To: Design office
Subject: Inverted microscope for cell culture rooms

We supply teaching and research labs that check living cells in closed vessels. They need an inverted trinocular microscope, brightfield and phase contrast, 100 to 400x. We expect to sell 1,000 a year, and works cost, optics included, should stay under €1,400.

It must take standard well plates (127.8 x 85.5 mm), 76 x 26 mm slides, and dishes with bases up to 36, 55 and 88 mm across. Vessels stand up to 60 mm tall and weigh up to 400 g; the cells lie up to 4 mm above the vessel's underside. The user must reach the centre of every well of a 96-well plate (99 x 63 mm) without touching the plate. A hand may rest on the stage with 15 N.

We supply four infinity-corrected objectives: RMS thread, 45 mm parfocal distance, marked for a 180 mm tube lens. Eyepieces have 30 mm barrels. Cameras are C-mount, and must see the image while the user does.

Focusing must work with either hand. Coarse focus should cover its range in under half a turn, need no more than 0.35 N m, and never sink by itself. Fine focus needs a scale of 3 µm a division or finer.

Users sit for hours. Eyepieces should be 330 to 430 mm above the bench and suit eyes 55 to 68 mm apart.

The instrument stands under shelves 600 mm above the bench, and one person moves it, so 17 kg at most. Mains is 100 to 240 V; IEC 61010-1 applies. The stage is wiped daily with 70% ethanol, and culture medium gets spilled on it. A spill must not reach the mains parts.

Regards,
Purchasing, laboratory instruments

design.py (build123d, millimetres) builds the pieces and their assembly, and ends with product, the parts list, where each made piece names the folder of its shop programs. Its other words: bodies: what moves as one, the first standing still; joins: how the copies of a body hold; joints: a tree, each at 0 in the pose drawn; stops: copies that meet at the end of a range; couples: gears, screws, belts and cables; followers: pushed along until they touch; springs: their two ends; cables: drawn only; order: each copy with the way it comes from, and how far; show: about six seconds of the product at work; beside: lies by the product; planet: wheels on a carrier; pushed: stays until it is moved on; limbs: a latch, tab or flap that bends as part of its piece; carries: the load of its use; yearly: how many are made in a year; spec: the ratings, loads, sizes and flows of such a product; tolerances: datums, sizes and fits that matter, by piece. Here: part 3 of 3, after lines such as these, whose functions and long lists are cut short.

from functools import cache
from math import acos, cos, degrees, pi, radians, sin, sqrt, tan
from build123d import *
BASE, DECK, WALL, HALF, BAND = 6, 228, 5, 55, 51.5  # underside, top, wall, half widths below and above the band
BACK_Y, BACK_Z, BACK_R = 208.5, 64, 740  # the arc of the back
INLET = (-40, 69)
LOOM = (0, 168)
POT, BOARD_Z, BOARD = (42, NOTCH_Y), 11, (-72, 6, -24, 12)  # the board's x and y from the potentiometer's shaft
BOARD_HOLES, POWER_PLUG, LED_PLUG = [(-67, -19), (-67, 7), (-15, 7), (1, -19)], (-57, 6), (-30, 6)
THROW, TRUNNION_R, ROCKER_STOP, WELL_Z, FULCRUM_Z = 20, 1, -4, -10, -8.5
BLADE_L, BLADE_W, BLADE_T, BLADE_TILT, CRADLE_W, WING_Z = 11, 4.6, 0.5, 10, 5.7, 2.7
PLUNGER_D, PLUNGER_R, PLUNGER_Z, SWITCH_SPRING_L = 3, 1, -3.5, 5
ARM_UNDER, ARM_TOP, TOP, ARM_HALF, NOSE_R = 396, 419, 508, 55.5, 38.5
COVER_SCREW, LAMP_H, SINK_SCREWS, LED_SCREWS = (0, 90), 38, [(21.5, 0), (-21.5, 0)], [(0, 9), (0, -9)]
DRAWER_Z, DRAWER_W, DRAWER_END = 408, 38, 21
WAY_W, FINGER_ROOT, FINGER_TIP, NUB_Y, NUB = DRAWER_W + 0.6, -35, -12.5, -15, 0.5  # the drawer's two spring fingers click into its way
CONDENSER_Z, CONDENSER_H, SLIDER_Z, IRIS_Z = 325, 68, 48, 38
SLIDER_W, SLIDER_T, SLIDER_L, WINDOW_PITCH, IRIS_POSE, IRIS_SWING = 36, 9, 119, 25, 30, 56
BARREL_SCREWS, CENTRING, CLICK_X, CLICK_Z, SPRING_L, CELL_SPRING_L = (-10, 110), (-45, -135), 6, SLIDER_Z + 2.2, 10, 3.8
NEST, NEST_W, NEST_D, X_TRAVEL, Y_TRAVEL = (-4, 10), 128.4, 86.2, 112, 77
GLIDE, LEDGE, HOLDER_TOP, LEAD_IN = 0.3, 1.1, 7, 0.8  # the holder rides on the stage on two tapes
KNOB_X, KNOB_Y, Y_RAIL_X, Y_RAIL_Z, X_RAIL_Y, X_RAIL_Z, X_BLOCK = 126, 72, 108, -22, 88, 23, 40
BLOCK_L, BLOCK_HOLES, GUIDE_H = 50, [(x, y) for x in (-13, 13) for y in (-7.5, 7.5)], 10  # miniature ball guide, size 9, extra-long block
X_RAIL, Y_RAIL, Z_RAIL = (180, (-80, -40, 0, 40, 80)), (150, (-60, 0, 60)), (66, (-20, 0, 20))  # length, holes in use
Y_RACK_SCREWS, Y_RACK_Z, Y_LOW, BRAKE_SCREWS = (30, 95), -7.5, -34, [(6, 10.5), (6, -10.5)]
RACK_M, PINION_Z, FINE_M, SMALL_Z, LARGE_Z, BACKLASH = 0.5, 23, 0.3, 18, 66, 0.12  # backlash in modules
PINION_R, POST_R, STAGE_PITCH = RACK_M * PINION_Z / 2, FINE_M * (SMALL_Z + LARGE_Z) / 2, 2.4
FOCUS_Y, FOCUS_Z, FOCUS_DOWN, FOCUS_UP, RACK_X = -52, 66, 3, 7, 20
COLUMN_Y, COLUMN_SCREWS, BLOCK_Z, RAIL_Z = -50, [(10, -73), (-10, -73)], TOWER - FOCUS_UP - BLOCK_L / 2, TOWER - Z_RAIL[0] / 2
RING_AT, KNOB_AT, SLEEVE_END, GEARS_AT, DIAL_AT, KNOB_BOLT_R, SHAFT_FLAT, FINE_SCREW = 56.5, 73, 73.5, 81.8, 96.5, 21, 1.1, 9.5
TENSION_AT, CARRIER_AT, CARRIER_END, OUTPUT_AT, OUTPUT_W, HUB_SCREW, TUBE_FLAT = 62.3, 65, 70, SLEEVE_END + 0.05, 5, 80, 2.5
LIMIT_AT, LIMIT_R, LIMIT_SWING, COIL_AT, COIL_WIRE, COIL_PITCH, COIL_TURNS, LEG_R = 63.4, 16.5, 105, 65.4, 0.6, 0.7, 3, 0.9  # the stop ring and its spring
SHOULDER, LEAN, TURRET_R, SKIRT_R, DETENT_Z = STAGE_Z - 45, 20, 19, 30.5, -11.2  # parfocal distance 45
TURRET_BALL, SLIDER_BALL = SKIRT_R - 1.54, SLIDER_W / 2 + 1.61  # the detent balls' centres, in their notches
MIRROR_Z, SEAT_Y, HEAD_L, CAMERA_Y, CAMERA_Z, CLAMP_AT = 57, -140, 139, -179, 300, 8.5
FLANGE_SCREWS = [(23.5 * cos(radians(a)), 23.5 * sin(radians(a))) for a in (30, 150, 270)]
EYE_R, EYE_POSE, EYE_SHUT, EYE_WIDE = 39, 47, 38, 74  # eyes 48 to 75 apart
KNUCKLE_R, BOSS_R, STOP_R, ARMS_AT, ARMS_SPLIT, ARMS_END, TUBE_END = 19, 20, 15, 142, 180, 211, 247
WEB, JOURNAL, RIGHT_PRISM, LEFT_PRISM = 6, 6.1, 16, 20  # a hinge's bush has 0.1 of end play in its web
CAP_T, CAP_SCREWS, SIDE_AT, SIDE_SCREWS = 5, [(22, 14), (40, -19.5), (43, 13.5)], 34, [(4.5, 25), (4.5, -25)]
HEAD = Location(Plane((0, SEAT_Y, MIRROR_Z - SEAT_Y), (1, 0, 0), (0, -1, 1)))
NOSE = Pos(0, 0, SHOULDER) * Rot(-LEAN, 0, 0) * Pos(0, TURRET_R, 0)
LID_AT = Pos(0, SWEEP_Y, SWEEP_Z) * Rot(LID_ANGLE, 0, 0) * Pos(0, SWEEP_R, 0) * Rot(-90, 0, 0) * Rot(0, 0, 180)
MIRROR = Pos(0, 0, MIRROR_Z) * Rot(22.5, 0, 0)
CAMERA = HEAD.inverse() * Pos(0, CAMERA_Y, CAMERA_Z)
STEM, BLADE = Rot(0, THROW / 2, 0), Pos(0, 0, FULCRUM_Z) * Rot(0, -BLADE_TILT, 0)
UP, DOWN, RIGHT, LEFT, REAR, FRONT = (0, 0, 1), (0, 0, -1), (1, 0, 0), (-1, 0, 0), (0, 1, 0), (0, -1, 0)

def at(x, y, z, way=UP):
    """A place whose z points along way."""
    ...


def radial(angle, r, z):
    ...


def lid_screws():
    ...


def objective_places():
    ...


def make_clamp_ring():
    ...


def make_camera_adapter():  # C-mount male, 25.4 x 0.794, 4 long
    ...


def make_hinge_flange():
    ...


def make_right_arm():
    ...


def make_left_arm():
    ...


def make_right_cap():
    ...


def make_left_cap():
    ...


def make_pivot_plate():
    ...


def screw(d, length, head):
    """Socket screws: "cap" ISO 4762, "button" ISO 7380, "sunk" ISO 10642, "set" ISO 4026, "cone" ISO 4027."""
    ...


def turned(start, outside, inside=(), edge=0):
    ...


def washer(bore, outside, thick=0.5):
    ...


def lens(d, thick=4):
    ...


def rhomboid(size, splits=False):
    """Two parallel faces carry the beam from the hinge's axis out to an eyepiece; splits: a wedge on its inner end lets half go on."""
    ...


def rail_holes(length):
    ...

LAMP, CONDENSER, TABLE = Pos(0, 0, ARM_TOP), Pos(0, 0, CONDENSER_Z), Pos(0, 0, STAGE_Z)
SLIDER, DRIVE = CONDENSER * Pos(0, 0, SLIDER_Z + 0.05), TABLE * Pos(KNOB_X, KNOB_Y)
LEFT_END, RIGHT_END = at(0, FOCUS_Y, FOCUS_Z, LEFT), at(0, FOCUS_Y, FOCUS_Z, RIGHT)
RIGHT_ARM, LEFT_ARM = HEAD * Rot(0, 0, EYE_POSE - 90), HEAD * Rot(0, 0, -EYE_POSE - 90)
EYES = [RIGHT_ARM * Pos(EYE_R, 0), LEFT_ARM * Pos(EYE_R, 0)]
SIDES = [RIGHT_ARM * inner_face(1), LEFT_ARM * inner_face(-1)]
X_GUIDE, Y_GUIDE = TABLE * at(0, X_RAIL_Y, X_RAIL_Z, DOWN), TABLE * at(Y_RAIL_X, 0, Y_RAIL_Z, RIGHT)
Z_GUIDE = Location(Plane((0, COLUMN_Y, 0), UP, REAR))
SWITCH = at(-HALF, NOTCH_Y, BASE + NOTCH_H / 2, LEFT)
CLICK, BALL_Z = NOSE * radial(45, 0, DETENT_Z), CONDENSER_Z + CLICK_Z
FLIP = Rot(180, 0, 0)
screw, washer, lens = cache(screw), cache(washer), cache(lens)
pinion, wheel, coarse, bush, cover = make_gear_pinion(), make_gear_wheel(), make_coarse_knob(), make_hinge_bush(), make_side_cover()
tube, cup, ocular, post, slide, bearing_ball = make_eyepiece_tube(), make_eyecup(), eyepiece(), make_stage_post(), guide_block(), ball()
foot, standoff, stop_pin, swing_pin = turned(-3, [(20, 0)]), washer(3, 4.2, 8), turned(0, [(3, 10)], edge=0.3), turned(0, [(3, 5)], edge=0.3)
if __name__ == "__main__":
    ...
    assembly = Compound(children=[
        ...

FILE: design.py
        HEAD * CAMERA * make_clamp_ring(),  # Clamp ring-1
        HEAD * CAMERA * radial(-90, 24, 53.5) * screw(3, 4, "set"),  # Ring screw-1
        HEAD * CAMERA * make_camera_adapter(),  # Camera adapter-1
        HEAD * CAMERA * radial(90, 28.5, 62) * turned(-12, [(4, 0), (9, 7)], edge=0.5),  # Thumb screw-1
        HEAD * make_hinge_flange(),  # Hinge flange-1
        *[HEAD * Pos(x, y, ARMS_AT - 0.1) * screw(3, 8, "sunk") for x, y in FLANGE_SCREWS],  # Flange screw
        HEAD * Pos(0, STOP_R, HEAD_L) * swing_pin,  # Swing pin-1
        RIGHT_ARM * Pos(-STOP_R, 0, ARMS_SPLIT - 3.2) * swing_pin,  # Swing pin-2
        HEAD * Pos(0, 0, ARMS_AT - JOURNAL) * bush,  # Hinge bush-1
        HEAD * Pos(0, 0, ARMS_SPLIT + JOURNAL) * FLIP * bush,  # Hinge bush-2
        *[HEAD * Pos(0, 0, w) * washer(22.3, 26.8, 0.7) for w in (ARMS_AT - JOURNAL, ARMS_SPLIT + JOURNAL - 0.7)],  # Hinge wave washer
        RIGHT_ARM * Pos(0, 0, ARMS_AT) * make_pivot_plate(),  # Pivot plate-1
        *[RIGHT_ARM * at(x, y, ARMS_AT + 0.1, DOWN) * screw(2.5, 10, "sunk") for x, y in CAP_SCREWS],  # Pivot plate screw
        RIGHT_ARM * make_right_arm(),  # Right arm-1
        LEFT_ARM * make_left_arm(),  # Left arm-1
        RIGHT_ARM * Pos(0, 0, ARMS_AT + CAP_T + 1) * rhomboid(RIGHT_PRISM, True),  # Right prism-1
        EYES[0] * Pos(0, 0, ARMS_AT + CAP_T + RIGHT_PRISM + 1) * turned(0, [(21.9, LEFT_PRISM)]),  # Path glass-1
        LEFT_ARM * Pos(0, 0, ARMS_END - LEFT_PRISM - 2) * rhomboid(LEFT_PRISM),  # Left prism-1
        RIGHT_ARM * Pos(0, 0, ARMS_END) * make_right_cap(),  # Right cap-1
        LEFT_ARM * Pos(0, 0, ARMS_END) * make_left_cap(),  # Left cap-1
        *[arm * Pos(x, s * y, ARMS_END + CAP_T - 2.6) * screw(2.5, 8, "cap") for arm, s in ((RIGHT_ARM, 1), (LEFT_ARM, -1)) for x, y in CAP_SCREWS[:2]],  # Cap screw
        *[side * cover for side in SIDES],  # Side cover
        *[side * Pos(x, y, 1) * screw(2, 4, "cap") for side in SIDES for x, y in SIDE_SCREWS],  # Side cover screw
        *[eye * tube for eye in EYES],  # Eyepiece tube
        *[eye * Pos(0, 0, TUBE_END) * ocular for eye in EYES],  # Eyepiece
        *[eye * Pos(0, 0, TUBE_END + 30) * lens(23.9, 0.5) for eye in EYES],  # Eye lens
        *[eye * radial(0, 18, TUBE_END - 6) * screw(2.5, 3, "set") for eye in EYES],  # Eyepiece screw
        *[eye * Pos(0, 0, TUBE_END + 23) * Rot(0, 0, s * 95) * cup for eye, s in zip(EYES, (1, -1))],  # Eyecup
    ])


def copies(name, count):
    return [f"{name}-{k + 1}" for k in range(count)]


def one(*names):
    return [f"{name}-1" for name in names]


def thread(male, d, pitch, z0, z1, place=Pos()):
    return {"male": male, "d": d, "pitch": pitch, "from": [*(place * Pos(0, 0, z0)).position], "to": [*(place * Pos(0, 0, z1)).position]}


def point(place, x=0, y=0, z=0):
    return [round(v, 3) for v in (place * Pos(x, y, z)).position]


def along(place, way=UP):
    return [round(a - b, 4) for a, b in zip((place * Pos(*way)).position, place.position)]


def put(names, way, travel=40):
    """A step of assembly; a bare name is that piece's only copy."""
    return {"put": one(names) if isinstance(names, str) and names[0] != "@" and not names[-1].isdigit() else [names] if isinstance(names, str) else names, "from": way, "travel": travel}


def group(name, first, *steps):
    return {"group": name, "steps": [{"put": one(first)}, *steps]}


def hinge(name, on, place, span=None, **more):
    return {"name": name, "type": "hinge", "on": on, "moves": name, "at": point(place), "axis": along(place), **({"range": span} if span else {}), **more}


def slider(name, on, spot, way, span, **more):
    return {"name": name, "type": "slide", "on": on, "moves": name, "at": spot, "axis": way, "range": span, **more}


def wire(colour, *spots):
    return {"d": 1.6 if colour in ("red", "black") else 2.2, "finish": f"{colour} plastic", "through": [["frame", spot, way] for spot, way in spots]}


def act(name, joint, grip, spot, by, curve, hold="Stand-1", source="worked"):
    return {"act": name, "joint": joint, "from": curve[0][0], "to": curve[-1][0], "grip": grip, "at": spot, "hold": hold, "by": by, "curve": curve, "source": source}


MATT = "#232326 anodised"
ALU, BRASS, GREY, LILAC, BLACK, RESIN = "aluminium 6061-T6", "brass C360", "#dcd7e3 paint", "#9a8fc9 paint", "#1e1e21 paint", "#1c1c1e plastic"
MADE = {
    ("aluminium A356", GREY): ["Stand", "Lamp arm"],
    ("aluminium A356", LILAC): ["Head housing"],
    (ALU, LILAC): ["Camera tube"],
    (ALU, MATT): [
        "Mirror tube", "Relay tube", "Lamp tube", "Condenser mount", "Condenser barrel", "Condenser cell", "Phase slider", "Annulus cell", "Stage",
        "Stage post", "Y base", "Y slide", "Bar bracket", "Plate holder", "Drive tube", "Y knob", "X knob", "Focus column", "Carriage", "Nosepiece arm",
        "Nosepiece base", "Prism seat", "Clamp ring", "Camera adapter", "Hinge flange", "Pivot plate", "Right arm", "Left arm", "Right cap", "Left cap", "Eyepiece tube",
        "Slide insert", "Dish insert 60", "Dish insert 90"],
    ("aluminium 6063-T6", MATT): ["Heat sink", "X bar"],
    ("aluminium 5052-H32", MATT): ["Side cover"],
    ("aluminium 5052-H32", GREY): ["Arm cover"],
    ("steel DC01", BLACK): ["Bottom plate", "Switch bezel", "Dimmer bezel"],
    ("stainless steel 304", "blackened steel"): ["Annulus"],
    ("stainless steel 304", "stainless steel"): ["Y shaft", "Pinion shaft", "Coarse tube", "Tension washer", "Lock washer", "Slider spring", "Turret spring", "Cell spring", "Ring spring"],
    ("hardened shaft steel", "steel"): ["X shaft", "Fine shaft"],
    ("alloy steel 42CrMo4", "blackened steel"): ["Focus pinion", "Gear pinion", "Output pinion", "Output wheel"],
    ("stainless steel 303", "stainless steel"): ["Gear post", "Y pinion", "X pinion", "Input pinion"],
    ("free-cutting steel 11SMnPb30", "blackened steel"): ["Iris lever"],
    (BRASS, "brass"): ["Y rack", "Focus rack", "Focus sleeve", "Gear wheel", "Gear carrier", "Gear bridge", "Stop ring", "Knob hub", "Hinge bush"],
    (BRASS, "#4a4a4c nickel"): ["X rack"],
    ("brass C260", "#4a4a4c nickel"): ["Brake plate"],
    (BRASS, "chrome"): ["Turret"],
    ("PC-ABS V0", "#dcd7e3 plastic"): ["Rear panel", "Lamp cover"],
    ("ABS", RESIN): ["Dimmer wheel", "Filter drawer", "Tension ring", "Lock collar", "Coarse knob", "Fine dial", "Fine knob"],
    ("acetal (POM)", "white plastic"): ["Friction washer", "Thrust washer"],
    ("rubber EPDM", "black rubber"): ["Eyecup"],
    ("soda-lime glass", "#2a5bd7 glass"): ["Filter glass"],
    ("FR4", "green plastic"): ["Driver board"],
}
STANDARD = {
    "FOOT 20x3": ["Foot"], "STANDOFF M3x8": ["Standoff"], "BALL 4": ["Detent ball"], "ISO2338 3x10": ["Stop pin"], "ISO2338 3x5": ["Swing pin"], "ISO2338 3x6": ["Limit pin"],
    "ISO2338 3x12": ["Bracket pin"], "ISO4762 M2.5x8": ["Cap screw"],
    "ISO7380 M4x10": ["Base screw"], "ISO7380 M3x8": ["Panel screw", "Lamp cover screw"],
    "ISO7380 M3x6": ["Board screw", "Arm cover screw", "Bezel screw"], "CLINCH M3": ["Bezel nut"], "ISO7380 M2.5x6": ["LED screw"], "ISO4762 M2x4": ["Side cover screw"],
    "ISO4762 M3x6": ["Carriage screw"], "ISO4762 M3x8": ["Lamp screw", "Focus rack screw", "Knob screw"], "ISO4762 M3x10": ["Y slide screw", "Bridge screw"],
    "ISO4762 M3x12": ["Sink screw", "Mount screw", "Y rack screw"], "ISO4762 M3x16": ["Relay screw"],
    "ISO4762 M4x10": ["Bracket screw", "Focus rail screw"], "ISO4762 M4x12": ["Y rail screw"], "ISO4762 M4x16": ["Y base screw", "Heel screw"],
    "ISO4762 M5x20": ["Stage front screw", "Column screw"], "ISO4762 M5x16": ["Arm screw"], "ISO4762 M5x25": ["Stage rear screw"],
    "ISO10642 M2.5x10": ["Pivot plate screw", "Brake screw"], "ISO10642 M3x8": ["Flange screw"], "ISO10642 M4x10": ["X rail screw"], "ISO10642 M3x14": ["Holder screw", "Nosepiece screw"],
    "ISO4026 M2.5x3": ["Eyepiece screw"], "ISO4026 M2.5x10": ["Fine knob screw"], "ISO4026 M3x3": ["Cell spring screw"], "ISO4026 M3x4": ["Ring screw"], "ISO4026 M3x6": ["Centring screw"], "ISO4026 M3x8": ["Y knob screw", "X knob screw"],
    "ISO4026 M4x5": ["Hub screw"], "ISO4026 M4x6": ["Sleeve screw"], "ISO4026 M4x10": ["Mirror screw", "Seat screw"], "ISO4026 M5x4": ["Detent screw"],
    "ISO7089 M3": ["Lamp cover washer"], "DIN6799 10": ["Sleeve clip"], "DIN6799 6": ["Pinion clip"], "DIN6799 2.3": ["Post clip"],
}
# name, size, newtons, grams; they press in a gap of 0.7 and are drawn flat
WAVE_WASHERS = [("Fine", "3.2 x 7", 5, 0.06), ("X", "7.3 x 10", 25, 0.1), ("Turret", "6.4 x 12", 10, 0.2), ("Y", "8.4 x 16", 25, 0.3),
                ("Tension", "13 x 24", 100, 0.8), ("Hinge", "22.3 x 26.8", 80, 0.6)]
ROCKER_SWITCH = "rocker switch 250 V 6 A, snap-in 19 x 13, operating force 3 N (its compression spring: wire 0.4, outer 2.8, free length 6.8, rate 3 N/mm)"
UNITS = {  # what is sold, material, finish, grams: its pieces
    ("12 V DC inlet 5.5 x 2.1, snap-in", "PA6", RESIN, 3): ["Power inlet"],
    (ROCKER_SWITCH, "PA6", RESIN, 3): ["Power switch"],
    (ROCKER_SWITCH, "PC", "#0c9a5c plastic", 1): ["Switch rocker"],
    (ROCKER_SWITCH, "PA6", "white plastic", 0.03): ["Switch plunger"],
    (ROCKER_SWITCH, "brass", "silver", 0.2): ["Switch blade"],
    (ROCKER_SWITCH, "spring steel", "steel", 0.06): ["Switch spring"],
    ("plug-in adapter 100 to 240 V in, 12 V 1.5 A out, double-insulated, short-circuit proof, lead with plug 5.5 x 2.1", "PC", RESIN, 120): ["Mains adapter"],
    ("potentiometer 9 mm, 10k linear, 6 mm flatted shaft", "zinc", "zinc steel", 3): ["Potentiometer"],
    ("potentiometer 9 mm, 10k linear, 6 mm flatted shaft", "aluminium", "aluminium", 0.5): ["Potentiometer shaft"],
    ("LED module on metal core, 9 V 9 W", "aluminium", "#f1d65a plastic", 3): ["LED"],
    ("first-surface mirror 28 round x 4", "glass", "chrome", 6): ["Mirror"],
    # the four lenses act as one tube lens of f 180; the first image lies in the air, 26 past the mirror and 47 short of the field lens,
    # and the last 10 under the eyepieces' shoulders and 17.5 over the C-mount
    ("achromat lens 26, f 130", "glass", "clear", 7): ["Tube lens"],
    ("achromat lens 26, f 150", "glass", "clear", 7): ["Field lens"],
    ("achromat lens 26, f 225", "glass", "clear", 7): ["Relay lens"],
    ("achromat lens 26, f 175", "glass", "clear", 7): ["Head lens"],
    ("aspheric collector lens 34, frosted", "glass", "clear", 20): ["Collector lens"],  # the frosted face lies 19 above the plane that the condenser images on the specimen
    ("condenser lens 45, f 40", "glass", "clear", 55): ["Condenser lens"],  # the annulus lies in its focal plane; NA 0.24
    ("45 degree splitter prism 16 x 49, 50/50", "glass", "clear", 35): ["Splitter prism"],
    ("rhomboid prism 16, offset 39, with 50/50 splitter", "glass", "clear", 30): ["Right prism"],
    ("rhomboid prism 20, offset 39", "glass", "clear", 39): ["Left prism"],
    ("plane-parallel optical block 22 x 20", "glass", "clear", 19): ["Path glass"],  # gives both eyes the same length of glass
    ("iris diaphragm 50, opening 2 to 28", "aluminium", MATT, 14): ["Iris housing", "Iris ring"],
    ("wide-field eyepiece 10x/22 with dioptre setting, 30 mm barrel", "aluminium", MATT, 92): ["Eyepiece"],
    ("wide-field eyepiece 10x/22 with dioptre setting, 30 mm barrel", "glass", "#6a5a8c glass", 3): ["Eye lens"],
    ("plan achromat objective 10x/0.25 phase, RMS", "brass", "chrome", 80): ["Objective 10x phase"],
    ("plan achromat objective 10x/0.25, RMS", "brass", "chrome", 80): ["Objective 10x"],
    ("plan achromat objective 20x/0.40, RMS", "brass", "chrome", 85): ["Objective 20x"],
    ("plan achromat objective 40x/0.60, RMS", "brass", BLACK, 90): ["Objective 40x"],
    **{(f"miniature ball guide, tapped rail 9 x {sizes[0]}, block 20 x 50", "steel", "steel", grams): [f"{k} rail", f"{k} block"]
       for k, sizes, grams in (("X", X_RAIL, 50), ("Y", Y_RAIL, 45), ("Focus", Z_RAIL, 30))},
    ("ground shoulder screw 6 g6 x 12, M5", "steel", "blackened steel", 7): ["Turret pivot"],
    ("cone-point set screw ISO 4027 M5 x 12", "steel", "blackened steel", 1.3): ["Head screw"],
    ("cone-point set screw ISO 4027 M4 x 6", "steel", "blackened steel", 0.4): ["Barrel screw"],
    ("self-adhesive nylon glide tape 8 x 0.3, cut to 118", "PA6", "black plastic", 0.3): ["Glide tape"],
    ("knurled thumb screw M4 x 12", "steel", "chrome", 4): ["Thumb screw"],
    ("ribbed blanking plug 9", "PA6", RESIN, 1): ["Side plug"],
    ("ribbed cable bush 12 x 21", "PA6", RESIN, 1): ["Cable bush"],
    ("ribbed cable bush 10 x 9", "PA6", RESIN, 0.5): ["Arm bush"],
    ("ribbed cable bush 6 x 7", "PA6", RESIN, 0.15): ["Lamp bush"],
    ("circlip DIN 471 17 x 1", "spring steel", "blackened steel", 0.8): ["Circlip"],

    **{(f"wave spring washer {size}, free height 1.5, {force} N as fitted", "spring steel", "steel", grams): [f"{name} wave washer"] for name, size, force, grams in WAVE_WASHERS},
}
RMS = 20.32, 0.706
THREADS = {
    "Turret": [thread(False, *RMS, 0, -6, place) for place in objective_places()],
    **{f"Objective {k}": [thread(True, *RMS, 0, -4.5)] for k in ("10x phase", "10x", "20x", "40x")},
    "Focus sleeve": [thread(True, 20, 1, RING_AT, TENSION_AT - 0.8), thread(True, 20, 1, -RING_AT - 1.3, -62)],
    "Tension ring": [thread(False, 20, 1, RING_AT, TENSION_AT)], "Lock collar": [thread(False, 20, 1, RING_AT, LIMIT_AT - 1.25)],
    "Condenser barrel": [thread(False, 56, 1, 0, 8)], "Condenser cell": [thread(True, 56, 1, 0.5, 8)],
    "Iris lever": [thread(True, 2, 0.4, 16, 21.8)], "Iris ring": [thread(False, 2, 0.4, 15, 21, radial(0, 0, 0))],
    "Drive tube": [thread(True, 12, 1, Y_LOW + 2, -23)], "Y slide": [thread(False, 12, 1, Y_LOW, -22, Pos(KNOB_X, KNOB_Y))],
    "Head housing": [thread(False, 36, 1.5, 0, -9, CAMERA)], "Camera tube": [thread(True, 36, 1.5, -8, -2.3)], "Camera adapter": [thread(True, 25.4, 0.794, 92.3, 95)],
    "Hinge bush": [thread(True, 20, 0.75, JOURNAL + 1.5, JOURNAL + 4.8)], "Pivot plate": [thread(False, 20, 0.75, 0, CAP_T)], "Right arm": [thread(False, 20, 0.75, ARMS_SPLIT, ARMS_SPLIT - 8)],
    "Eyepiece tube": [thread(True, 30, 1, ARMS_END + 0.2, ARMS_END + 3.5)], **{f"{k} cap": [thread(False, 30, 1, 0, CAP_T, Pos(EYE_R, 0))] for k in ("Right", "Left")},
    "Turret pivot": [thread(True, 5, 0.8, -8.2, -17.7)], "Thumb screw": [thread(True, 4, 0.7, 0, -12)],
    "Head screw": [thread(True, 5, 0.8, 0, -10)], "Barrel screw": [thread(True, 4, 0.7, 0, -4.5)],
    **{f"{k} rail": [thread(False, 4, 0.7, 0, 6.5, Pos(x, 0)) for x in rail_holes(sizes[0])] for k, sizes in (("X", X_RAIL), ("Y", Y_RAIL), ("Focus", Z_RAIL))},
    **{f"{k} block": [thread(False, 3, 0.5, GUIDE_H - 3, GUIDE_H, Pos(x, y)) for x, y in BLOCK_HOLES] for k in ("X", "Y", "Focus")},
}
PIECES = {name: {"folder": name.lower().replace(" ", "_"), "material": material, "finish": finish} for (material, finish), names in MADE.items() for name in names}
PIECES |= {name: {"bought": size} for size, names in STANDARD.items() for name in names}
PIECES |= {name: {"bought": what, "material": material, "finish": finish, "grams": grams} for (what, material, finish, grams), names in UNITS.items() for name in names}
for name, threads in THREADS.items():
    PIECES[name]["threads"] = threads
for name in ["Circlip", "Ring spring", *(f"{k} wave washer" for k, *_ in WAVE_WASHERS)]:
    PIECES[name]["flexible"] = True

FEED = pi * PINION_R / 180  # mm of rack for a degree of pinion
MESH = -SMALL_Z / LARGE_Z
COARSE = [-FOCUS_UP / FEED, FOCUS_DOWN / FEED]
X_RANGE, Y_RANGE = ([s * travel / 2 - offset for s in (-1, 1)] for travel, offset in zip((X_TRAVEL, Y_TRAVEL), NEST))
BEAM, BACK = along(HEAD), along(HEAD, DOWN)
INLET_PINS = [(INLET[0] + x, BACK_Y - 14.5, INLET[1]) for x in (-3, 3)]  # plus, minus
POWER_PINS, LED_PINS = ([(POT[0] + x + 2.5 * k, POT[1] + y, BOARD_Z + 8.5) for k in (0, 1)] for x, y in (POWER_PLUG, LED_PLUG))
INSERTS = one("Slide insert", "Dish insert 60", "Dish insert 90")
OBJECTIVES = one("Objective 10x phase", "Objective 20x", "Objective 40x", "Objective 10x")

product = {
    "name": "Inverted trinocular microscope",
    "yearly": 1000,
    "pieces": PIECES,
    "bodies": {
        "frame": one("Stand"),
        "switch": one("Switch rocker", "Switch spring"), "switch plunger": one("Switch plunger"), "switch blade": one("Switch blade"),
        "dimmer": one("Potentiometer shaft", "Dimmer wheel"),
        "drawer": one("Filter drawer", "Filter glass"),
        # two screws centre the annulus cell by 0.7 each way against its spring; it has no joint of its own
        "slider": one("Phase slider", "Annulus cell", "Annulus", "Cell spring", "Cell spring screw") + copies("Centring screw", 2),
        "slider ball": ["Detent ball-1"],
        "iris": one("Iris ring", "Iris lever"),
        "y slide": one("Y slide", "Y block", "Bar bracket", "X bar", "X rail", "Drive tube", "Y wave washer", "Brake plate") + copies("Brake screw", 2) + copies("Y slide screw", 4)
        + copies("Bracket screw", 4) + copies("Bracket pin", 4) + copies("X rail screw", 5) + ["Stop pin-3", "Stop pin-4"],
        "x slide": one("Plate holder", "X block", "X rack") + copies("Holder screw", 4) + copies("Glide tape", 2),
        "y knob": one("Y knob", "Y shaft", "Y pinion", "Y knob screw"),
        "x knob": one("X knob", "X shaft", "X pinion", "X knob screw", "X wave washer", "Pinion clip"),
        "tension": one("Tension ring"),
        "lock": one("Lock collar"),
        "coarse": one("Gear carrier", "Gear post", "Post clip", "Gear bridge", "Coarse tube", "Knob hub", "Hub screw") + copies("Coarse knob", 2) + copies("Bridge screw", 3) + copies("Knob screw", 3),
        "fine": one("Fine shaft", "Input pinion", "Fine dial", "Fine knob", "Fine wave washer") + copies("Fine knob screw", 2),
        "first gear": ["Gear pinion-2", "Gear wheel-3"], "second gear": ["Gear pinion-1", "Gear wheel-2"], "third gear": one("Output pinion", "Gear wheel"),
        "stop ring": one("Stop ring", "Limit pin"),
        "pinion": one("Pinion shaft", "Focus pinion", "Output wheel"),
        "focus": one("Carriage", "Focus block", "Focus rack", "Nosepiece arm", "Nosepiece base", "Turret pivot", "Turret wave washer") + ["Turret spring-1"]
        + copies("Carriage screw", 4) + [c for name in ("Focus rack", "Heel", "Nosepiece") for c in copies(f"{name} screw", 2)],
        "turret": one("Turret") + OBJECTIVES,
        "turret ball": ["Detent ball-2"],
        "right eye": one("Right arm", "Pivot plate", "Right cap", "Right prism", "Path glass", "Side cover", "Eyepiece tube", "Eyepiece", "Eye lens", "Eyepiece screw", "Eyecup") + ["Swing pin-2"]
        + copies("Hinge bush", 2) + copies("Hinge wave washer", 2) + copies("Pivot plate screw", 3) + copies("Cap screw", 2) + copies("Side cover screw", 2),
        "left eye": one("Left arm", "Left cap", "Left prism") + [f"{name}-2" for name in ("Side cover", "Eyepiece tube", "Eyepiece", "Eye lens", "Eyepiece screw", "Eyecup")]
        + copies("Cap screw", 4)[2:] + copies("Side cover screw", 4)[2:],
    },
    "joins": [
        *[[c, "Bottom plate-1", "glue"] for c in copies("Foot", 4)], *[[c, "Bottom plate-1", "press"] for c in copies("Standoff", 4)],
        *[[*one(a, b), "glue"] for a, b in (
            ("Mirror", "Mirror tube"), ("Tube lens", "Mirror tube"), ("Field lens", "Relay tube"), ("Relay lens", "Relay tube"), ("Collector lens", "Lamp tube"),
            ("Condenser lens", "Condenser cell"), ("Annulus", "Annulus cell"), ("Head lens", "Prism seat"), ("Splitter prism", "Prism seat"),
            ("Right prism", "Right arm"), ("Path glass", "Right arm"), ("Left prism", "Left arm"), ("Dimmer wheel", "Potentiometer shaft"))],
        *[[c, "Plate holder-1", "glue"] for c in copies("Glide tape", 2)],
        *[[c, base, "press"] for c, base in zip(copies("Bezel nut", 4), one("Dimmer bezel", "Dimmer bezel", "Switch bezel", "Switch bezel"))],
        *[[*one(a, b), "press"] for a, b in (
            ("Gear bridge", "Coarse tube"), ("Y pinion", "Y shaft"), ("X pinion", "X shaft"), ("Focus pinion", "Pinion shaft"), ("Output wheel", "Pinion shaft"),
            ("Gear post", "Gear carrier"), ("Limit pin", "Stop ring"), ("Input pinion", "Fine shaft"),
            ("Side plug", "Head housing"), ("Cable bush", "Stand"), ("Arm bush", "Lamp arm"), ("Lamp bush", "Lamp tube"), ("Swing pin", "Hinge flange"))],
        ["Swing pin-2", "Right arm-1", "press"], *[[c, base, "press"] for c, base in zip(copies("Stop pin", 4), one("Y base", "Y base", "X bar", "X bar"))],
        *[[a, b, "press"] for a, b in zip(copies("Gear wheel", 3), one("Output pinion") + copies("Gear pinion", 2))],
        *[[c, piece, "press"] for c, base in zip(copies("Bracket pin", 4), ("X bar", "X bar", "Y slide", "Y slide")) for piece in one("Bar bracket", base)],
        *[[a, b, "press"] for a, b in zip(copies("Eyecup", 2), copies("Eyepiece", 2))],  # the rubber is stretched on by hand
        *[[*one(a, b), "glue"] for a, b in (  # screwed in with thread lock
            ("Turret pivot", "Nosepiece base"), ("Hinge bush", "Pivot plate"), ("Drive tube", "Y slide"), ("Detent screw", "Condenser barrel"),
            ("Iris lever", "Iris ring"), ("Cell spring screw", "Phase slider"))],
        ["Hinge bush-2", "Right arm-1", "glue"],  # screwed in with thread lock
        [*one("Power inlet", "Rear panel"), "snap"], [*one("Power switch", "Switch bezel"), "snap"],
        [*one("Potentiometer", "Driver board"), "solder"], [*one("Filter glass", "Filter drawer"), "rests"],
        [*one("Circlip", "Focus sleeve"), "snap"],
    ],
    "joints": [
        hinge("switch", "frame", SWITCH * Rot(-90, 0, 0), [-THROW, 0], holds_by=one("Switch plunger", "Switch blade")),
        hinge("switch blade", "frame", SWITCH * BLADE * Rot(-90, 0, 0), [0, 2 * BLADE_TILT]),
        slider("switch plunger", "switch", point(SWITCH * STEM, z=PLUNGER_Z), along(SWITCH * STEM), [0, 0.5]),
        hinge("dimmer", "frame", Pos(*POT, BOARD_Z + 11), [-140, 140]),
        slider("drawer", "frame", [0, 0, DRAWER_Z], FRONT, [0, 60], comes_out=True, holds_by=one("Filter drawer", "Lamp arm")),
        slider("slider", "frame", point(SLIDER), RIGHT, [-95, 70], comes_out=True, holds_by=one("Detent ball", "Phase slider")),  # it leaves its way at either end
        slider("slider ball", "frame", [CLICK_X, SLIDER_BALL, BALL_Z], REAR, [-0.24, 0.6]),
        hinge("iris", "frame", CONDENSER * Pos(0, 0, IRIS_Z), [-IRIS_SWING - IRIS_POSE, IRIS_SWING - IRIS_POSE]),
        slider("y slide", "frame", point(Y_GUIDE), REAR, Y_RANGE),
        slider("x slide", "y slide", point(X_GUIDE, X_BLOCK), RIGHT, X_RANGE),
        hinge("y knob", "y slide", DRIVE, [v / FEED for v in Y_RANGE], holds_by=one("Y wave washer", "Y knob")),
        hinge("x knob", "y slide", DRIVE, [-v / FEED for v in X_RANGE[::-1]], holds_by=one("X wave washer", "Brake plate")),
        hinge("tension", "frame", LEFT_END, [-180, 72], type="screw", pitch=1, holds_by=one("Tension wave washer", "Tension ring")),
        hinge("lock", "frame", RIGHT_END, [-72, 90], type="screw", pitch=1),
        # The focus drive is a differential. Coarse focus turns pinion, gears and knobs as one. The fine knob turns the coarse knobs' carrier against the pinion:
        # the friction washer holds the carrier still, so the pinion moves by MESH ** 4; at an end of the stroke the carrier slips, at 0.2 N m.
        hinge("pinion", "frame", LEFT_END, COARSE, holds_by=["Friction washer-1", "Gear carrier-1"]),
        hinge("coarse", "pinion", LEFT_END),
        # forced at an end of the stroke, the coarse knobs spin the fine knob against its washer, at about 1.1 N m: the last teeth then bear 260 MPa
        hinge("fine", "coarse", LEFT_END, holds_by=one("Fine wave washer", "Knob hub")),
        hinge("first gear", "coarse", LEFT_END * Pos(POST_R, 0)), hinge("second gear", "coarse", LEFT_END), hinge("third gear", "coarse", LEFT_END * Pos(POST_R, 0)),
        # once the collar clamps it, the ring stands still and the coarse knobs turn down from it; the fine focus stays free both ways
        hinge("stop ring", "coarse", RIGHT_END, [0, LIMIT_SWING]),
        slider("focus", "frame", point(Z_GUIDE, BLOCK_Z), UP, [-FOCUS_DOWN, FOCUS_UP]),
        hinge("turret", "focus", NOSE, holds_by=["Detent ball-2", "Turret-1"]),
        slider("turret ball", "focus", point(CLICK, z=TURRET_BALL), along(CLICK), [-0.6, 0]),
        hinge("right eye", "frame", HEAD, [EYE_SHUT - EYE_POSE, EYE_WIDE - EYE_POSE], holds_by=one("Hinge wave washer", "Hinge flange")),
        hinge("left eye", "right eye", HEAD, [2 * (EYE_POSE - EYE_WIDE), 2 * (EYE_POSE - EYE_SHUT)], holds_by=["Hinge wave washer-2", "Left arm-1"]),
    ],
    "stops": [
        *[{"joint": "switch", "at": end, "between": one("Switch rocker", "Power switch")} for end in (-THROW, 0)],
        *[{"joint": "switch blade", "at": end, "between": one("Switch blade", "Power switch")} for end in (0, 2 * BLADE_TILT)],
        {"joint": "drawer", "at": 0, "between": one("Filter drawer", "Lamp arm")},
        *[{"joint": "iris", "at": s * IRIS_SWING - IRIS_POSE, "between": one("Iris lever", "Condenser barrel")} for s in (1, -1)],
        *[{"joint": f"{k.lower()} slide", "at": span[end], "between": [f"{k} block-1", f"Stop pin-{pin - end}"]} for k, span, pin in (("Y", Y_RANGE, 2), ("X", X_RANGE, 4)) for end in (0, 1)],
        {"joint": "focus", "at": -FOCUS_DOWN, "between": one("Nosepiece arm", "Stand")}, {"joint": "focus", "at": FOCUS_UP, "between": one("Focus block", "Focus column")},
        {"joint": "lock", "at": -72, "between": one("Lock collar", "Focus sleeve")}, {"joint": "lock", "at": 90, "between": one("Lock collar", "Lock washer")},
        *[{"joint": "stop ring", "at": end, "between": one("Limit pin", "Knob hub")} for end in (0, LIMIT_SWING)],
        *[{"joint": "right eye", "at": a - EYE_POSE, "between": one("Pivot plate", "Swing pin")} for a in (EYE_SHUT, EYE_WIDE)],
        *[{"joint": "left eye", "at": 2 * (EYE_POSE - a), "between": ["Left arm-1", "Swing pin-2"]} for a in (EYE_SHUT, EYE_WIDE)],
    ],
    "couples": [
        {"follows": "y slide", "drive": "y knob", "ratio": FEED, "between": one("Y rack", "Y pinion")},
        {"follows": "x slide", "drive": "x knob", "ratio": -FEED, "between": one("X rack", "X pinion")},
        {"follows": "first gear", "drive": "fine", "ratio": MESH, "between": ["Gear wheel-3", "Input pinion-1"]},
        {"follows": "second gear", "drive": "first gear", "ratio": MESH, "between": ["Gear wheel-2", "Gear pinion-2"]},
        {"follows": "third gear", "drive": "second gear", "ratio": MESH, "between": ["Gear wheel-1", "Gear pinion-1"]},
        {"follows": "coarse", "drive": "third gear", "ratio": -MESH, "planet": True, "between": one("Output wheel", "Output pinion")},
        {"follows": "focus", "drive": "pinion", "ratio": -FEED, "between": one("Focus rack", "Focus pinion")},
    ],
    "followers": [{"joint": "switch blade", "between": one("Switch blade", "Switch rocker"), "pushed": True},
                  {"joint": "switch plunger", "between": one("Switch plunger", "Switch blade"), "toward": -1},
                  {"joint": "slider ball", "between": one("Detent ball", "Phase slider"), "toward": -1},
                  {"joint": "turret ball", "between": ["Detent ball-2", "Turret-1"], "toward": 1},
                  *[{"joint": f"{side} finger", "between": one("Filter drawer", "Lamp arm"), "toward": -1} for side in ("right", "left")]],
    "limbs": [{"name": f"{side} finger", "of": "Filter drawer-1", "box": [[x - 2, FINGER_ROOT, -1], [x + 2, FINGER_TIP + 0.5, 11]], "at": [x, FINGER_ROOT, 5], "axis": way, "range": [0, 2]}
              for side, x, way in (("right", DRAWER_W / 2 - 1, UP), ("left", 1 - DRAWER_W / 2, DOWN))],
    "springs": [
        {"copy": "Switch spring-1", "from": ["switch", point(SWITCH * STEM, z=PLUNGER_Z + SWITCH_SPRING_L)], "to": ["switch plunger", point(SWITCH * STEM, z=PLUNGER_Z)]},
        {"copy": "Slider spring-1", "from": ["frame", [CLICK_X, SLIDER_BALL + 2 + SPRING_L, BALL_Z]], "to": ["slider ball", [CLICK_X, SLIDER_BALL + 2, BALL_Z]]},
        {"copy": "Turret spring-1", "from": ["focus", point(CLICK, z=TURRET_BALL - 2 - SPRING_L)], "to": ["turret ball", point(CLICK, z=TURRET_BALL - 2)]},
        {"copy": "Ring spring-1", "from": ["stop ring", point(RIGHT_END, KNOB_BOLT_R, LEG_R, COIL_AT - 2)],
         "to": ["coarse", point(RIGHT_END, KNOB_BOLT_R, -LEG_R, COIL_AT + COIL_TURNS * COIL_PITCH + 2)]},
    ],
    "cables": [
        wire("red", (INLET_PINS[0], FRONT), ((-42, 110, 40), FRONT), ((-33, -40, 28), FRONT), (point(SWITCH, 2, 0, -17), LEFT)),
        wire("red", (point(SWITCH, -2, 0, -17), RIGHT), ((-29, -50, 25), REAR), ((-20, -41, 29), RIGHT), ((-11, -50, 32), FRONT), (POWER_PINS[0], DOWN)),
        wire("black", (INLET_PINS[1], FRONT), ((-35, 110, 40), FRONT), ((-4, -10, 34), FRONT), ((-4, -50, 32), FRONT), (POWER_PINS[1], DOWN)),
        *[wire(colour, (LED_PINS[k], UP), ((30 + x, -40, 34), REAR), ((30 + x, 60, 46), REAR), ((x, 160, 130), UP), ((x, LOOM[1], DECK - 12), UP), ((x, LOOM[1], DECK + 12), UP),
               ((x, 146, 317), (0, -1, 3)), ((x, 118, 382), (0, -1, 2)), ((x, 82, ARM_TOP - 13), FRONT), ((x, 60, ARM_TOP - 5), UP), ((x, 56, ARM_TOP + 18), (0, -1, 3)),
               ((x, 28, ARM_TOP + LAMP_H - 6), FRONT), ((x, 17, ARM_TOP + LAMP_H - 6), FRONT), ((6 * x, 5, ARM_TOP + LAMP_H - 1.6), UP))
          for k, x, colour in ((0, -1.1, "red"), (1, 1.1, "black"))],
    ],
    "order": [
        {"put": one("Stand")},
        put("Focus sleeve", RIGHT, 150), put(copies("Sleeve screw", 2), DOWN),
        group("mirror", "Mirror tube", put("Mirror", along(MIRROR, DOWN)), put("Tube lens", UP)), put("@mirror", UP, 130), put("Mirror screw", RIGHT),
        group("carriage", "Carriage", put("Focus block", FRONT), put(copies("Carriage screw", 4), REAR), put("Focus rack", FRONT), put(copies("Focus rack screw", 2), REAR)),
        group("nosepiece", "Nosepiece base", put("Turret spring-1", along(CLICK)), put("Detent ball-2", along(CLICK)),
              *[put(name, along(NOSE)) for name in ("Turret", "Turret wave washer", "Turret pivot")], put("Nosepiece arm", DOWN), put(copies("Nosepiece screw", 2), DOWN)),
        group("focus slide", "Focus column", put("Focus rail", REAR), put(copies("Focus rail screw", 3), FRONT), put("@carriage", DOWN, 90),
              put("@nosepiece", REAR, 60), put(copies("Heel screw", 2), FRONT)),
        put("@focus slide", UP, 200), put(copies("Column screw", 2), UP),
        *[put(name, along(NOSE * place)) for name, place in zip(OBJECTIVES, objective_places())],
        group("stop ring", "Stop ring", put("Limit pin", RIGHT)), *[put(name, RIGHT) for name in ("Lock collar", "Lock washer", "@stop ring", "Circlip", "Ring spring")],
        group("pinion", "Pinion shaft", put("Focus pinion", RIGHT, 80)), put("@pinion", RIGHT, 190),
        put("Knob hub", RIGHT),  # it is turned a quarter turn on the way, to wind the ring spring
        group("carrier", "Gear carrier", put("Gear post", LEFT)),
        *[put(name, LEFT) for name in ("Tension ring", "Tension wave washer", "Tension washer", "Friction washer", "@carrier", "Thrust washer")],
        put("Sleeve clip", along(LEFT_END, FRONT)), put("Output wheel", LEFT),
        group("bridge", "Gear bridge", put("Coarse tube", RIGHT)), put("@bridge", LEFT, 200), put("Hub screw", REAR),
        group("third gear", "Output pinion", put("Gear wheel", LEFT)), put("@third gear", LEFT),
        group("second gear", "Gear pinion", put("Gear wheel-2", LEFT)),
        group("fine shaft", "Fine shaft", put("Input pinion", LEFT), put("@second gear", RIGHT, 210)), put("@fine shaft", LEFT, 230),
        {"group": "first gear", "steps": [{"put": ["Gear pinion-2"]}, put("Gear wheel-3", LEFT)]}, put("@first gear", LEFT), put("Post clip", along(LEFT_END, LEFT)),
        put("Coarse knob-1", LEFT), put(copies("Bridge screw", 3), LEFT), put("Fine dial", LEFT),
        put("Coarse knob-2", RIGHT), put(copies("Knob screw", 3), RIGHT), put("Fine wave washer", RIGHT), put("Fine knob", RIGHT),
        put(copies("Fine knob screw", 2), REAR),
        group("relay", "Relay tube", put("Field lens", BACK), put("Relay lens", BEAM)), put("@relay", BEAM, 150), put(copies("Relay screw", 3), BEAM),
        group("dimmer bezel", "Dimmer bezel", put(copies("Bezel nut", 2), UP)), group("switch bezel", "Switch bezel", put(copies("Bezel nut", 4)[2:], UP)),
        group("board", "Driver board", put(one("Potentiometer", "Potentiometer shaft"), UP)),
        group("base", "Bottom plate", put(copies("Standoff", 4) + copies("Foot", 4), DOWN), put("@switch bezel", UP),
              put("@board", UP), put(copies("Board screw", 4), UP),
              put("Dimmer wheel", UP), put("@dimmer bezel", RIGHT), put(copies("Bezel screw", 4), DOWN),
              put(one("Power switch", "Switch rocker", "Switch spring", "Switch plunger", "Switch blade"), LEFT)),
        put("@base", DOWN, 80), put(copies("Base screw", 6), DOWN),
        put("Rear panel", REAR, 60), put(copies("Panel screw", 6) + one("Power inlet"), REAR),
        group("x bar", "X bar", put(["Stop pin-3", "Stop pin-4"], DOWN), put(one("X rail", "X block"), DOWN), put(copies("X rail screw", 5), UP),
              put("X rack", DOWN), put("Plate holder", DOWN), put(copies("Holder screw", 4) + copies("Glide tape", 2), DOWN)),
        group("y shaft", "Y shaft", put("Y pinion", UP)),
        group("x shaft", "X shaft", put("X pinion", UP), put("X wave washer", DOWN, 220), put("Brake plate", DOWN, 220), put("Pinion clip", LEFT)),
        group("attachment", "Y base", put(copies("Stop pin", 2) + one("Y rack"), RIGHT), put(one("Y rail", "Y block"), RIGHT),
              put(copies("Y rail screw", 3) + copies("Y rack screw", 2), LEFT), put("Y slide", RIGHT), put(copies("Y slide screw", 4), RIGHT),
              put("Drive tube", DOWN), put("@y shaft", UP, 200), put("Y wave washer", DOWN), put("Y knob", DOWN), put("Y knob screw", REAR),
              put("@x shaft", UP, 230), put(copies("Brake screw", 2), UP), put("X knob", DOWN), put("X knob screw", REAR)),
        put(copies("Stage post", 2), UP), put("Stage", UP), put(copies("Stage front screw", 2) + copies("Stage rear screw", 2), UP),
        put("@attachment", RIGHT, 240), put(copies("Y base screw", 3), DOWN),
        put("@x bar", UP), put("Bar bracket", REAR), put(copies("Bracket screw", 4), REAR), put(copies("Bracket pin", 4), REAR),
        put("Lamp arm", UP), put(copies("Arm screw", 4) + one("Cable bush", "Arm bush"), UP, 25),
        put("Condenser mount", DOWN), put(copies("Mount screw", 3), DOWN),
        group("slider", "Phase slider", put("Annulus cell", UP), put("Annulus", UP), *[put(c, along(radial(a, 0, 0))) for c, a in zip(copies("Centring screw", 2), CENTRING)],
              put("Cell spring", REAR), put("Cell spring screw", REAR)),
        group("cell", "Condenser cell", put("Condenser lens", UP)),
        group("condenser", "Condenser barrel", put(one("Iris housing", "Iris ring"), DOWN, 50), put("@cell", DOWN), put("Iris lever", along(radial(IRIS_POSE - 90, 0, 0))),
              put("@slider", RIGHT, 100), *[put(name, REAR) for name in ("Detent ball", "Slider spring", "Detent screw")]),
        put("@condenser", DOWN, 20), *[put(c, along(radial(a, 0, 0))) for c, a in zip(copies("Barrel screw", 2), BARREL_SCREWS)],
        put("Lamp tube", UP), put(copies("Lamp screw", 3) + one("Collector lens"), UP), put("Lamp bush", REAR),
        group("lamp", "Heat sink", put("LED", DOWN), put(copies("LED screw", 2), DOWN)), put("@lamp", UP), put(copies("Sink screw", 2), UP),
        put("Lamp cover", UP, 100), put("Lamp cover washer", UP), put("Lamp cover screw", UP),
        put("Arm cover", along(LID_AT)), *[put(copies("Arm cover screw", 6)[k:k + 2], along(LID_AT * lid_screws()[k])) for k in (0, 2, 4)],
        group("drawer", "Filter drawer", put("Filter glass", UP)), put("@drawer", FRONT, 80),
        group("flange", "Hinge flange", put("Swing pin", BEAM)),
        group("binocular", "Right arm", put("Right prism", BACK), put("Path glass", BEAM, 60), put("Pivot plate", BACK), put(copies("Pivot plate screw", 3), BACK), put("Swing pin-2", BEAM),
              put("Side cover", along(SIDES[0])), put(copies("Side cover screw", 2), along(SIDES[0])), put("Right cap", BEAM),
              group("left arm", "Left arm", put("Side cover-2", along(SIDES[1])), put(copies("Side cover screw", 4)[2:], along(SIDES[1]))), put("@left arm", BEAM, 90),
              *[put(name, BEAM, 50) for name in ("Hinge wave washer-2", "Hinge bush-2", "Left prism", "Left cap")], put(copies("Cap screw", 4), BEAM),
              put(copies("Eyepiece tube", 2), BEAM), *[put(name, BACK) for name in ("@flange", "Hinge wave washer", "Hinge bush")]),
        group("prism", "Prism seat", put("Head lens", BACK), put("Splitter prism", BEAM)),
        group("head", "Head housing", put("@prism", BACK, 110), put("Seat screw", along(HEAD, REAR)), put("Side plug", LEFT), put("@binocular", BEAM), put(copies("Flange screw", 3), BEAM, 12),
              put("Camera tube", UP), put("Clamp ring", UP), put("Ring screw", FRONT, 10)),
        put("@head", BEAM), put("Head screw", along(HEAD, FRONT)), put("Camera adapter", UP), put("Thumb screw", REAR),
        *[put([f"Eyepiece-{k}", f"Eye lens-{k}"], BEAM) for k in (1, 2)], *[put(c, along(eye, RIGHT)) for c, eye in zip(copies("Eyepiece screw", 2), EYES)], put(copies("Eyecup", 2), BEAM),
        *[put([c], UP) for c in INSERTS + one("Mains adapter")],
    ],
    "show": [
        {"move": {"switch": -THROW}, "seconds": 0.3}, {"light": True, "seconds": 0.3}, {"move": {"turret": 90, "slider": -WINDOW_PITCH}, "seconds": 1.2},
        {"move": {"x knob": 450, "y knob": -400}, "seconds": 1.6}, {"move": {"pinion": -45}, "seconds": 1},
        {"move": {"fine": -720, "pinion": -45 - 720 * MESH ** 4, "iris": -60}, "seconds": 1},
        {"move": {"right eye": 12, "left eye": -24}, "seconds": 0.8},
    ],
    "carries": [{"on": one("Stage"), "newtons": 20}, {"on": one("Plate holder"), "newtons": 5}],
    "beside": INSERTS + one("Mains adapter"),
    "tolerances": {"together": [["Bar bracket", "Y slide"], ["Bar bracket", "X bar"]],
                   "Nosepiece base": {"features": [{"at": point(radial(45, 0, DETENT_Z), z=TURRET_BALL - 4), "size": "H7"}]}},
    "spec": {
        "size": [None, None, TOP], "grams": 14000, "volts": 12, "watts": 12, "meets": ["ethanol"], "range_c": [5, 40],
        "mates": [["Plate holder-1", "SBS nest"], ["Turret-1", "RMS nosepiece"], ["Camera adapter-1", "C-mount male"]],
        "work": [{"drive": "pinion", "by": "finger", "out": "focus", "travel": FOCUS_DOWN + FOCUS_UP},
                 {"drive": "x knob", "by": "finger", "out": "x slide", "travel": X_TRAVEL}, {"drive": "y knob", "by": "finger", "out": "y slide", "travel": Y_TRAVEL}],
        "acts": [
            act("key press", "switch", "Switch rocker-1", point(SWITCH, -6, 0, 5), [one("Switch plunger", "Switch blade"), "Switch spring-1"],
                [[0, 0], [-0.3, 2.9], [-8, 2.2], [-12, -0.2], [-19.7, -0.9], [-THROW, 0]]),
            act("turn the dimmer", "dimmer", "Dimmer wheel-1", [POT[0] + 16, POT[1], BOARD_Z + 14.5], ["grease"], [[0, 8], [5, 6], [135, 6], [140, 30]], source="guessed"),
            {"act": "plate in nest", "mate": "SBS plate", "grip": "Plate holder-1", "at": point(TABLE, *NEST, HOLDER_TOP), "hold": "Stand-1", "by": ["the plate's weight"],
             "from": 6, "to": 0, "curve": [[6, 0], [1, 0.5], [0, 1.5]], "source": "worked"},
            act("knob detent", "turret", "Turret-1", point(NOSE, 35, 0, -8), [["Detent ball-2", "Turret-1"], "Turret spring-1", ["Turret wave washer-1", "Turret-1"]],
                [[0, 0], [0.5, 280], [4, 70], [86, 70], [89.5, -80], [90, 0]]),
            act("coarse focus", "pinion", "Coarse knob-1", point(LEFT_END, 0, 27.5, 85), [["Friction washer-1", "Gear carrier-1"], "Tension wave washer-1", "grease"], [[0, 270], [-3, 235], [-65, 235]]),
            act("fine focus", "fine", "Fine dial-1", point(LEFT_END, 0, 13, DIAL_AT + 10), [["Fine wave washer-1", "Knob hub-1"], "grease"], [[0, 6], [10, 5], [360, 5]]),
            act("move the plate sideways", "x knob", "X knob-1", point(DRIVE, 10.5, 0, -198), [["X wave washer-1", "Brake plate-1"], "grease"], [[0, 40], [10, 35], [450, 35]]),
            act("move the plate in depth", "y knob", "Y knob-1", point(DRIVE, 14, 0, -170), [["Y wave washer-1", "Y knob-1"], "grease"], [[0, 50], [-10, 40], [-400, 40]]),
            act("slide to bright field", "slider", "Phase slider-1", point(SLIDER, 65, 0, SLIDER_T), [["Detent ball-1", "Phase slider-1"], "Slider spring-1"],
                [[0, 0], [-0.3, 3], [-2, 1], [-23, 1], [-24.7, -1], [-WINDOW_PITCH, 0]]),
            act("stop down the iris", "iris", "Iris lever-1", point(CONDENSER * radial(IRIS_POSE - 90, 41, IRIS_Z)), ["bought iris's leaves"], [[0, 1], [-5, 0.8], [-60, 0.8]], source="guessed"),
            act("set the eye distance", "left eye", "Left arm-1", point(LEFT_ARM, EYE_R + BOSS_R, 0, 195), [["Hinge wave washer-2", "Left arm-1"], "grease"], [[0, 7], [-2, 6], [-24, 6]], "Right arm-1"),
            act("pull the filter drawer", "drawer", "Filter drawer-1", [0, -52, DRAWER_Z + 10.5], [["Filter drawer-1", "Lamp arm-1"]], [[0, 0], [0.6, 5], [2, 1.5], [18, 1.5], [20, 0.1], [60, 0.1]]),
        ],
    },
}
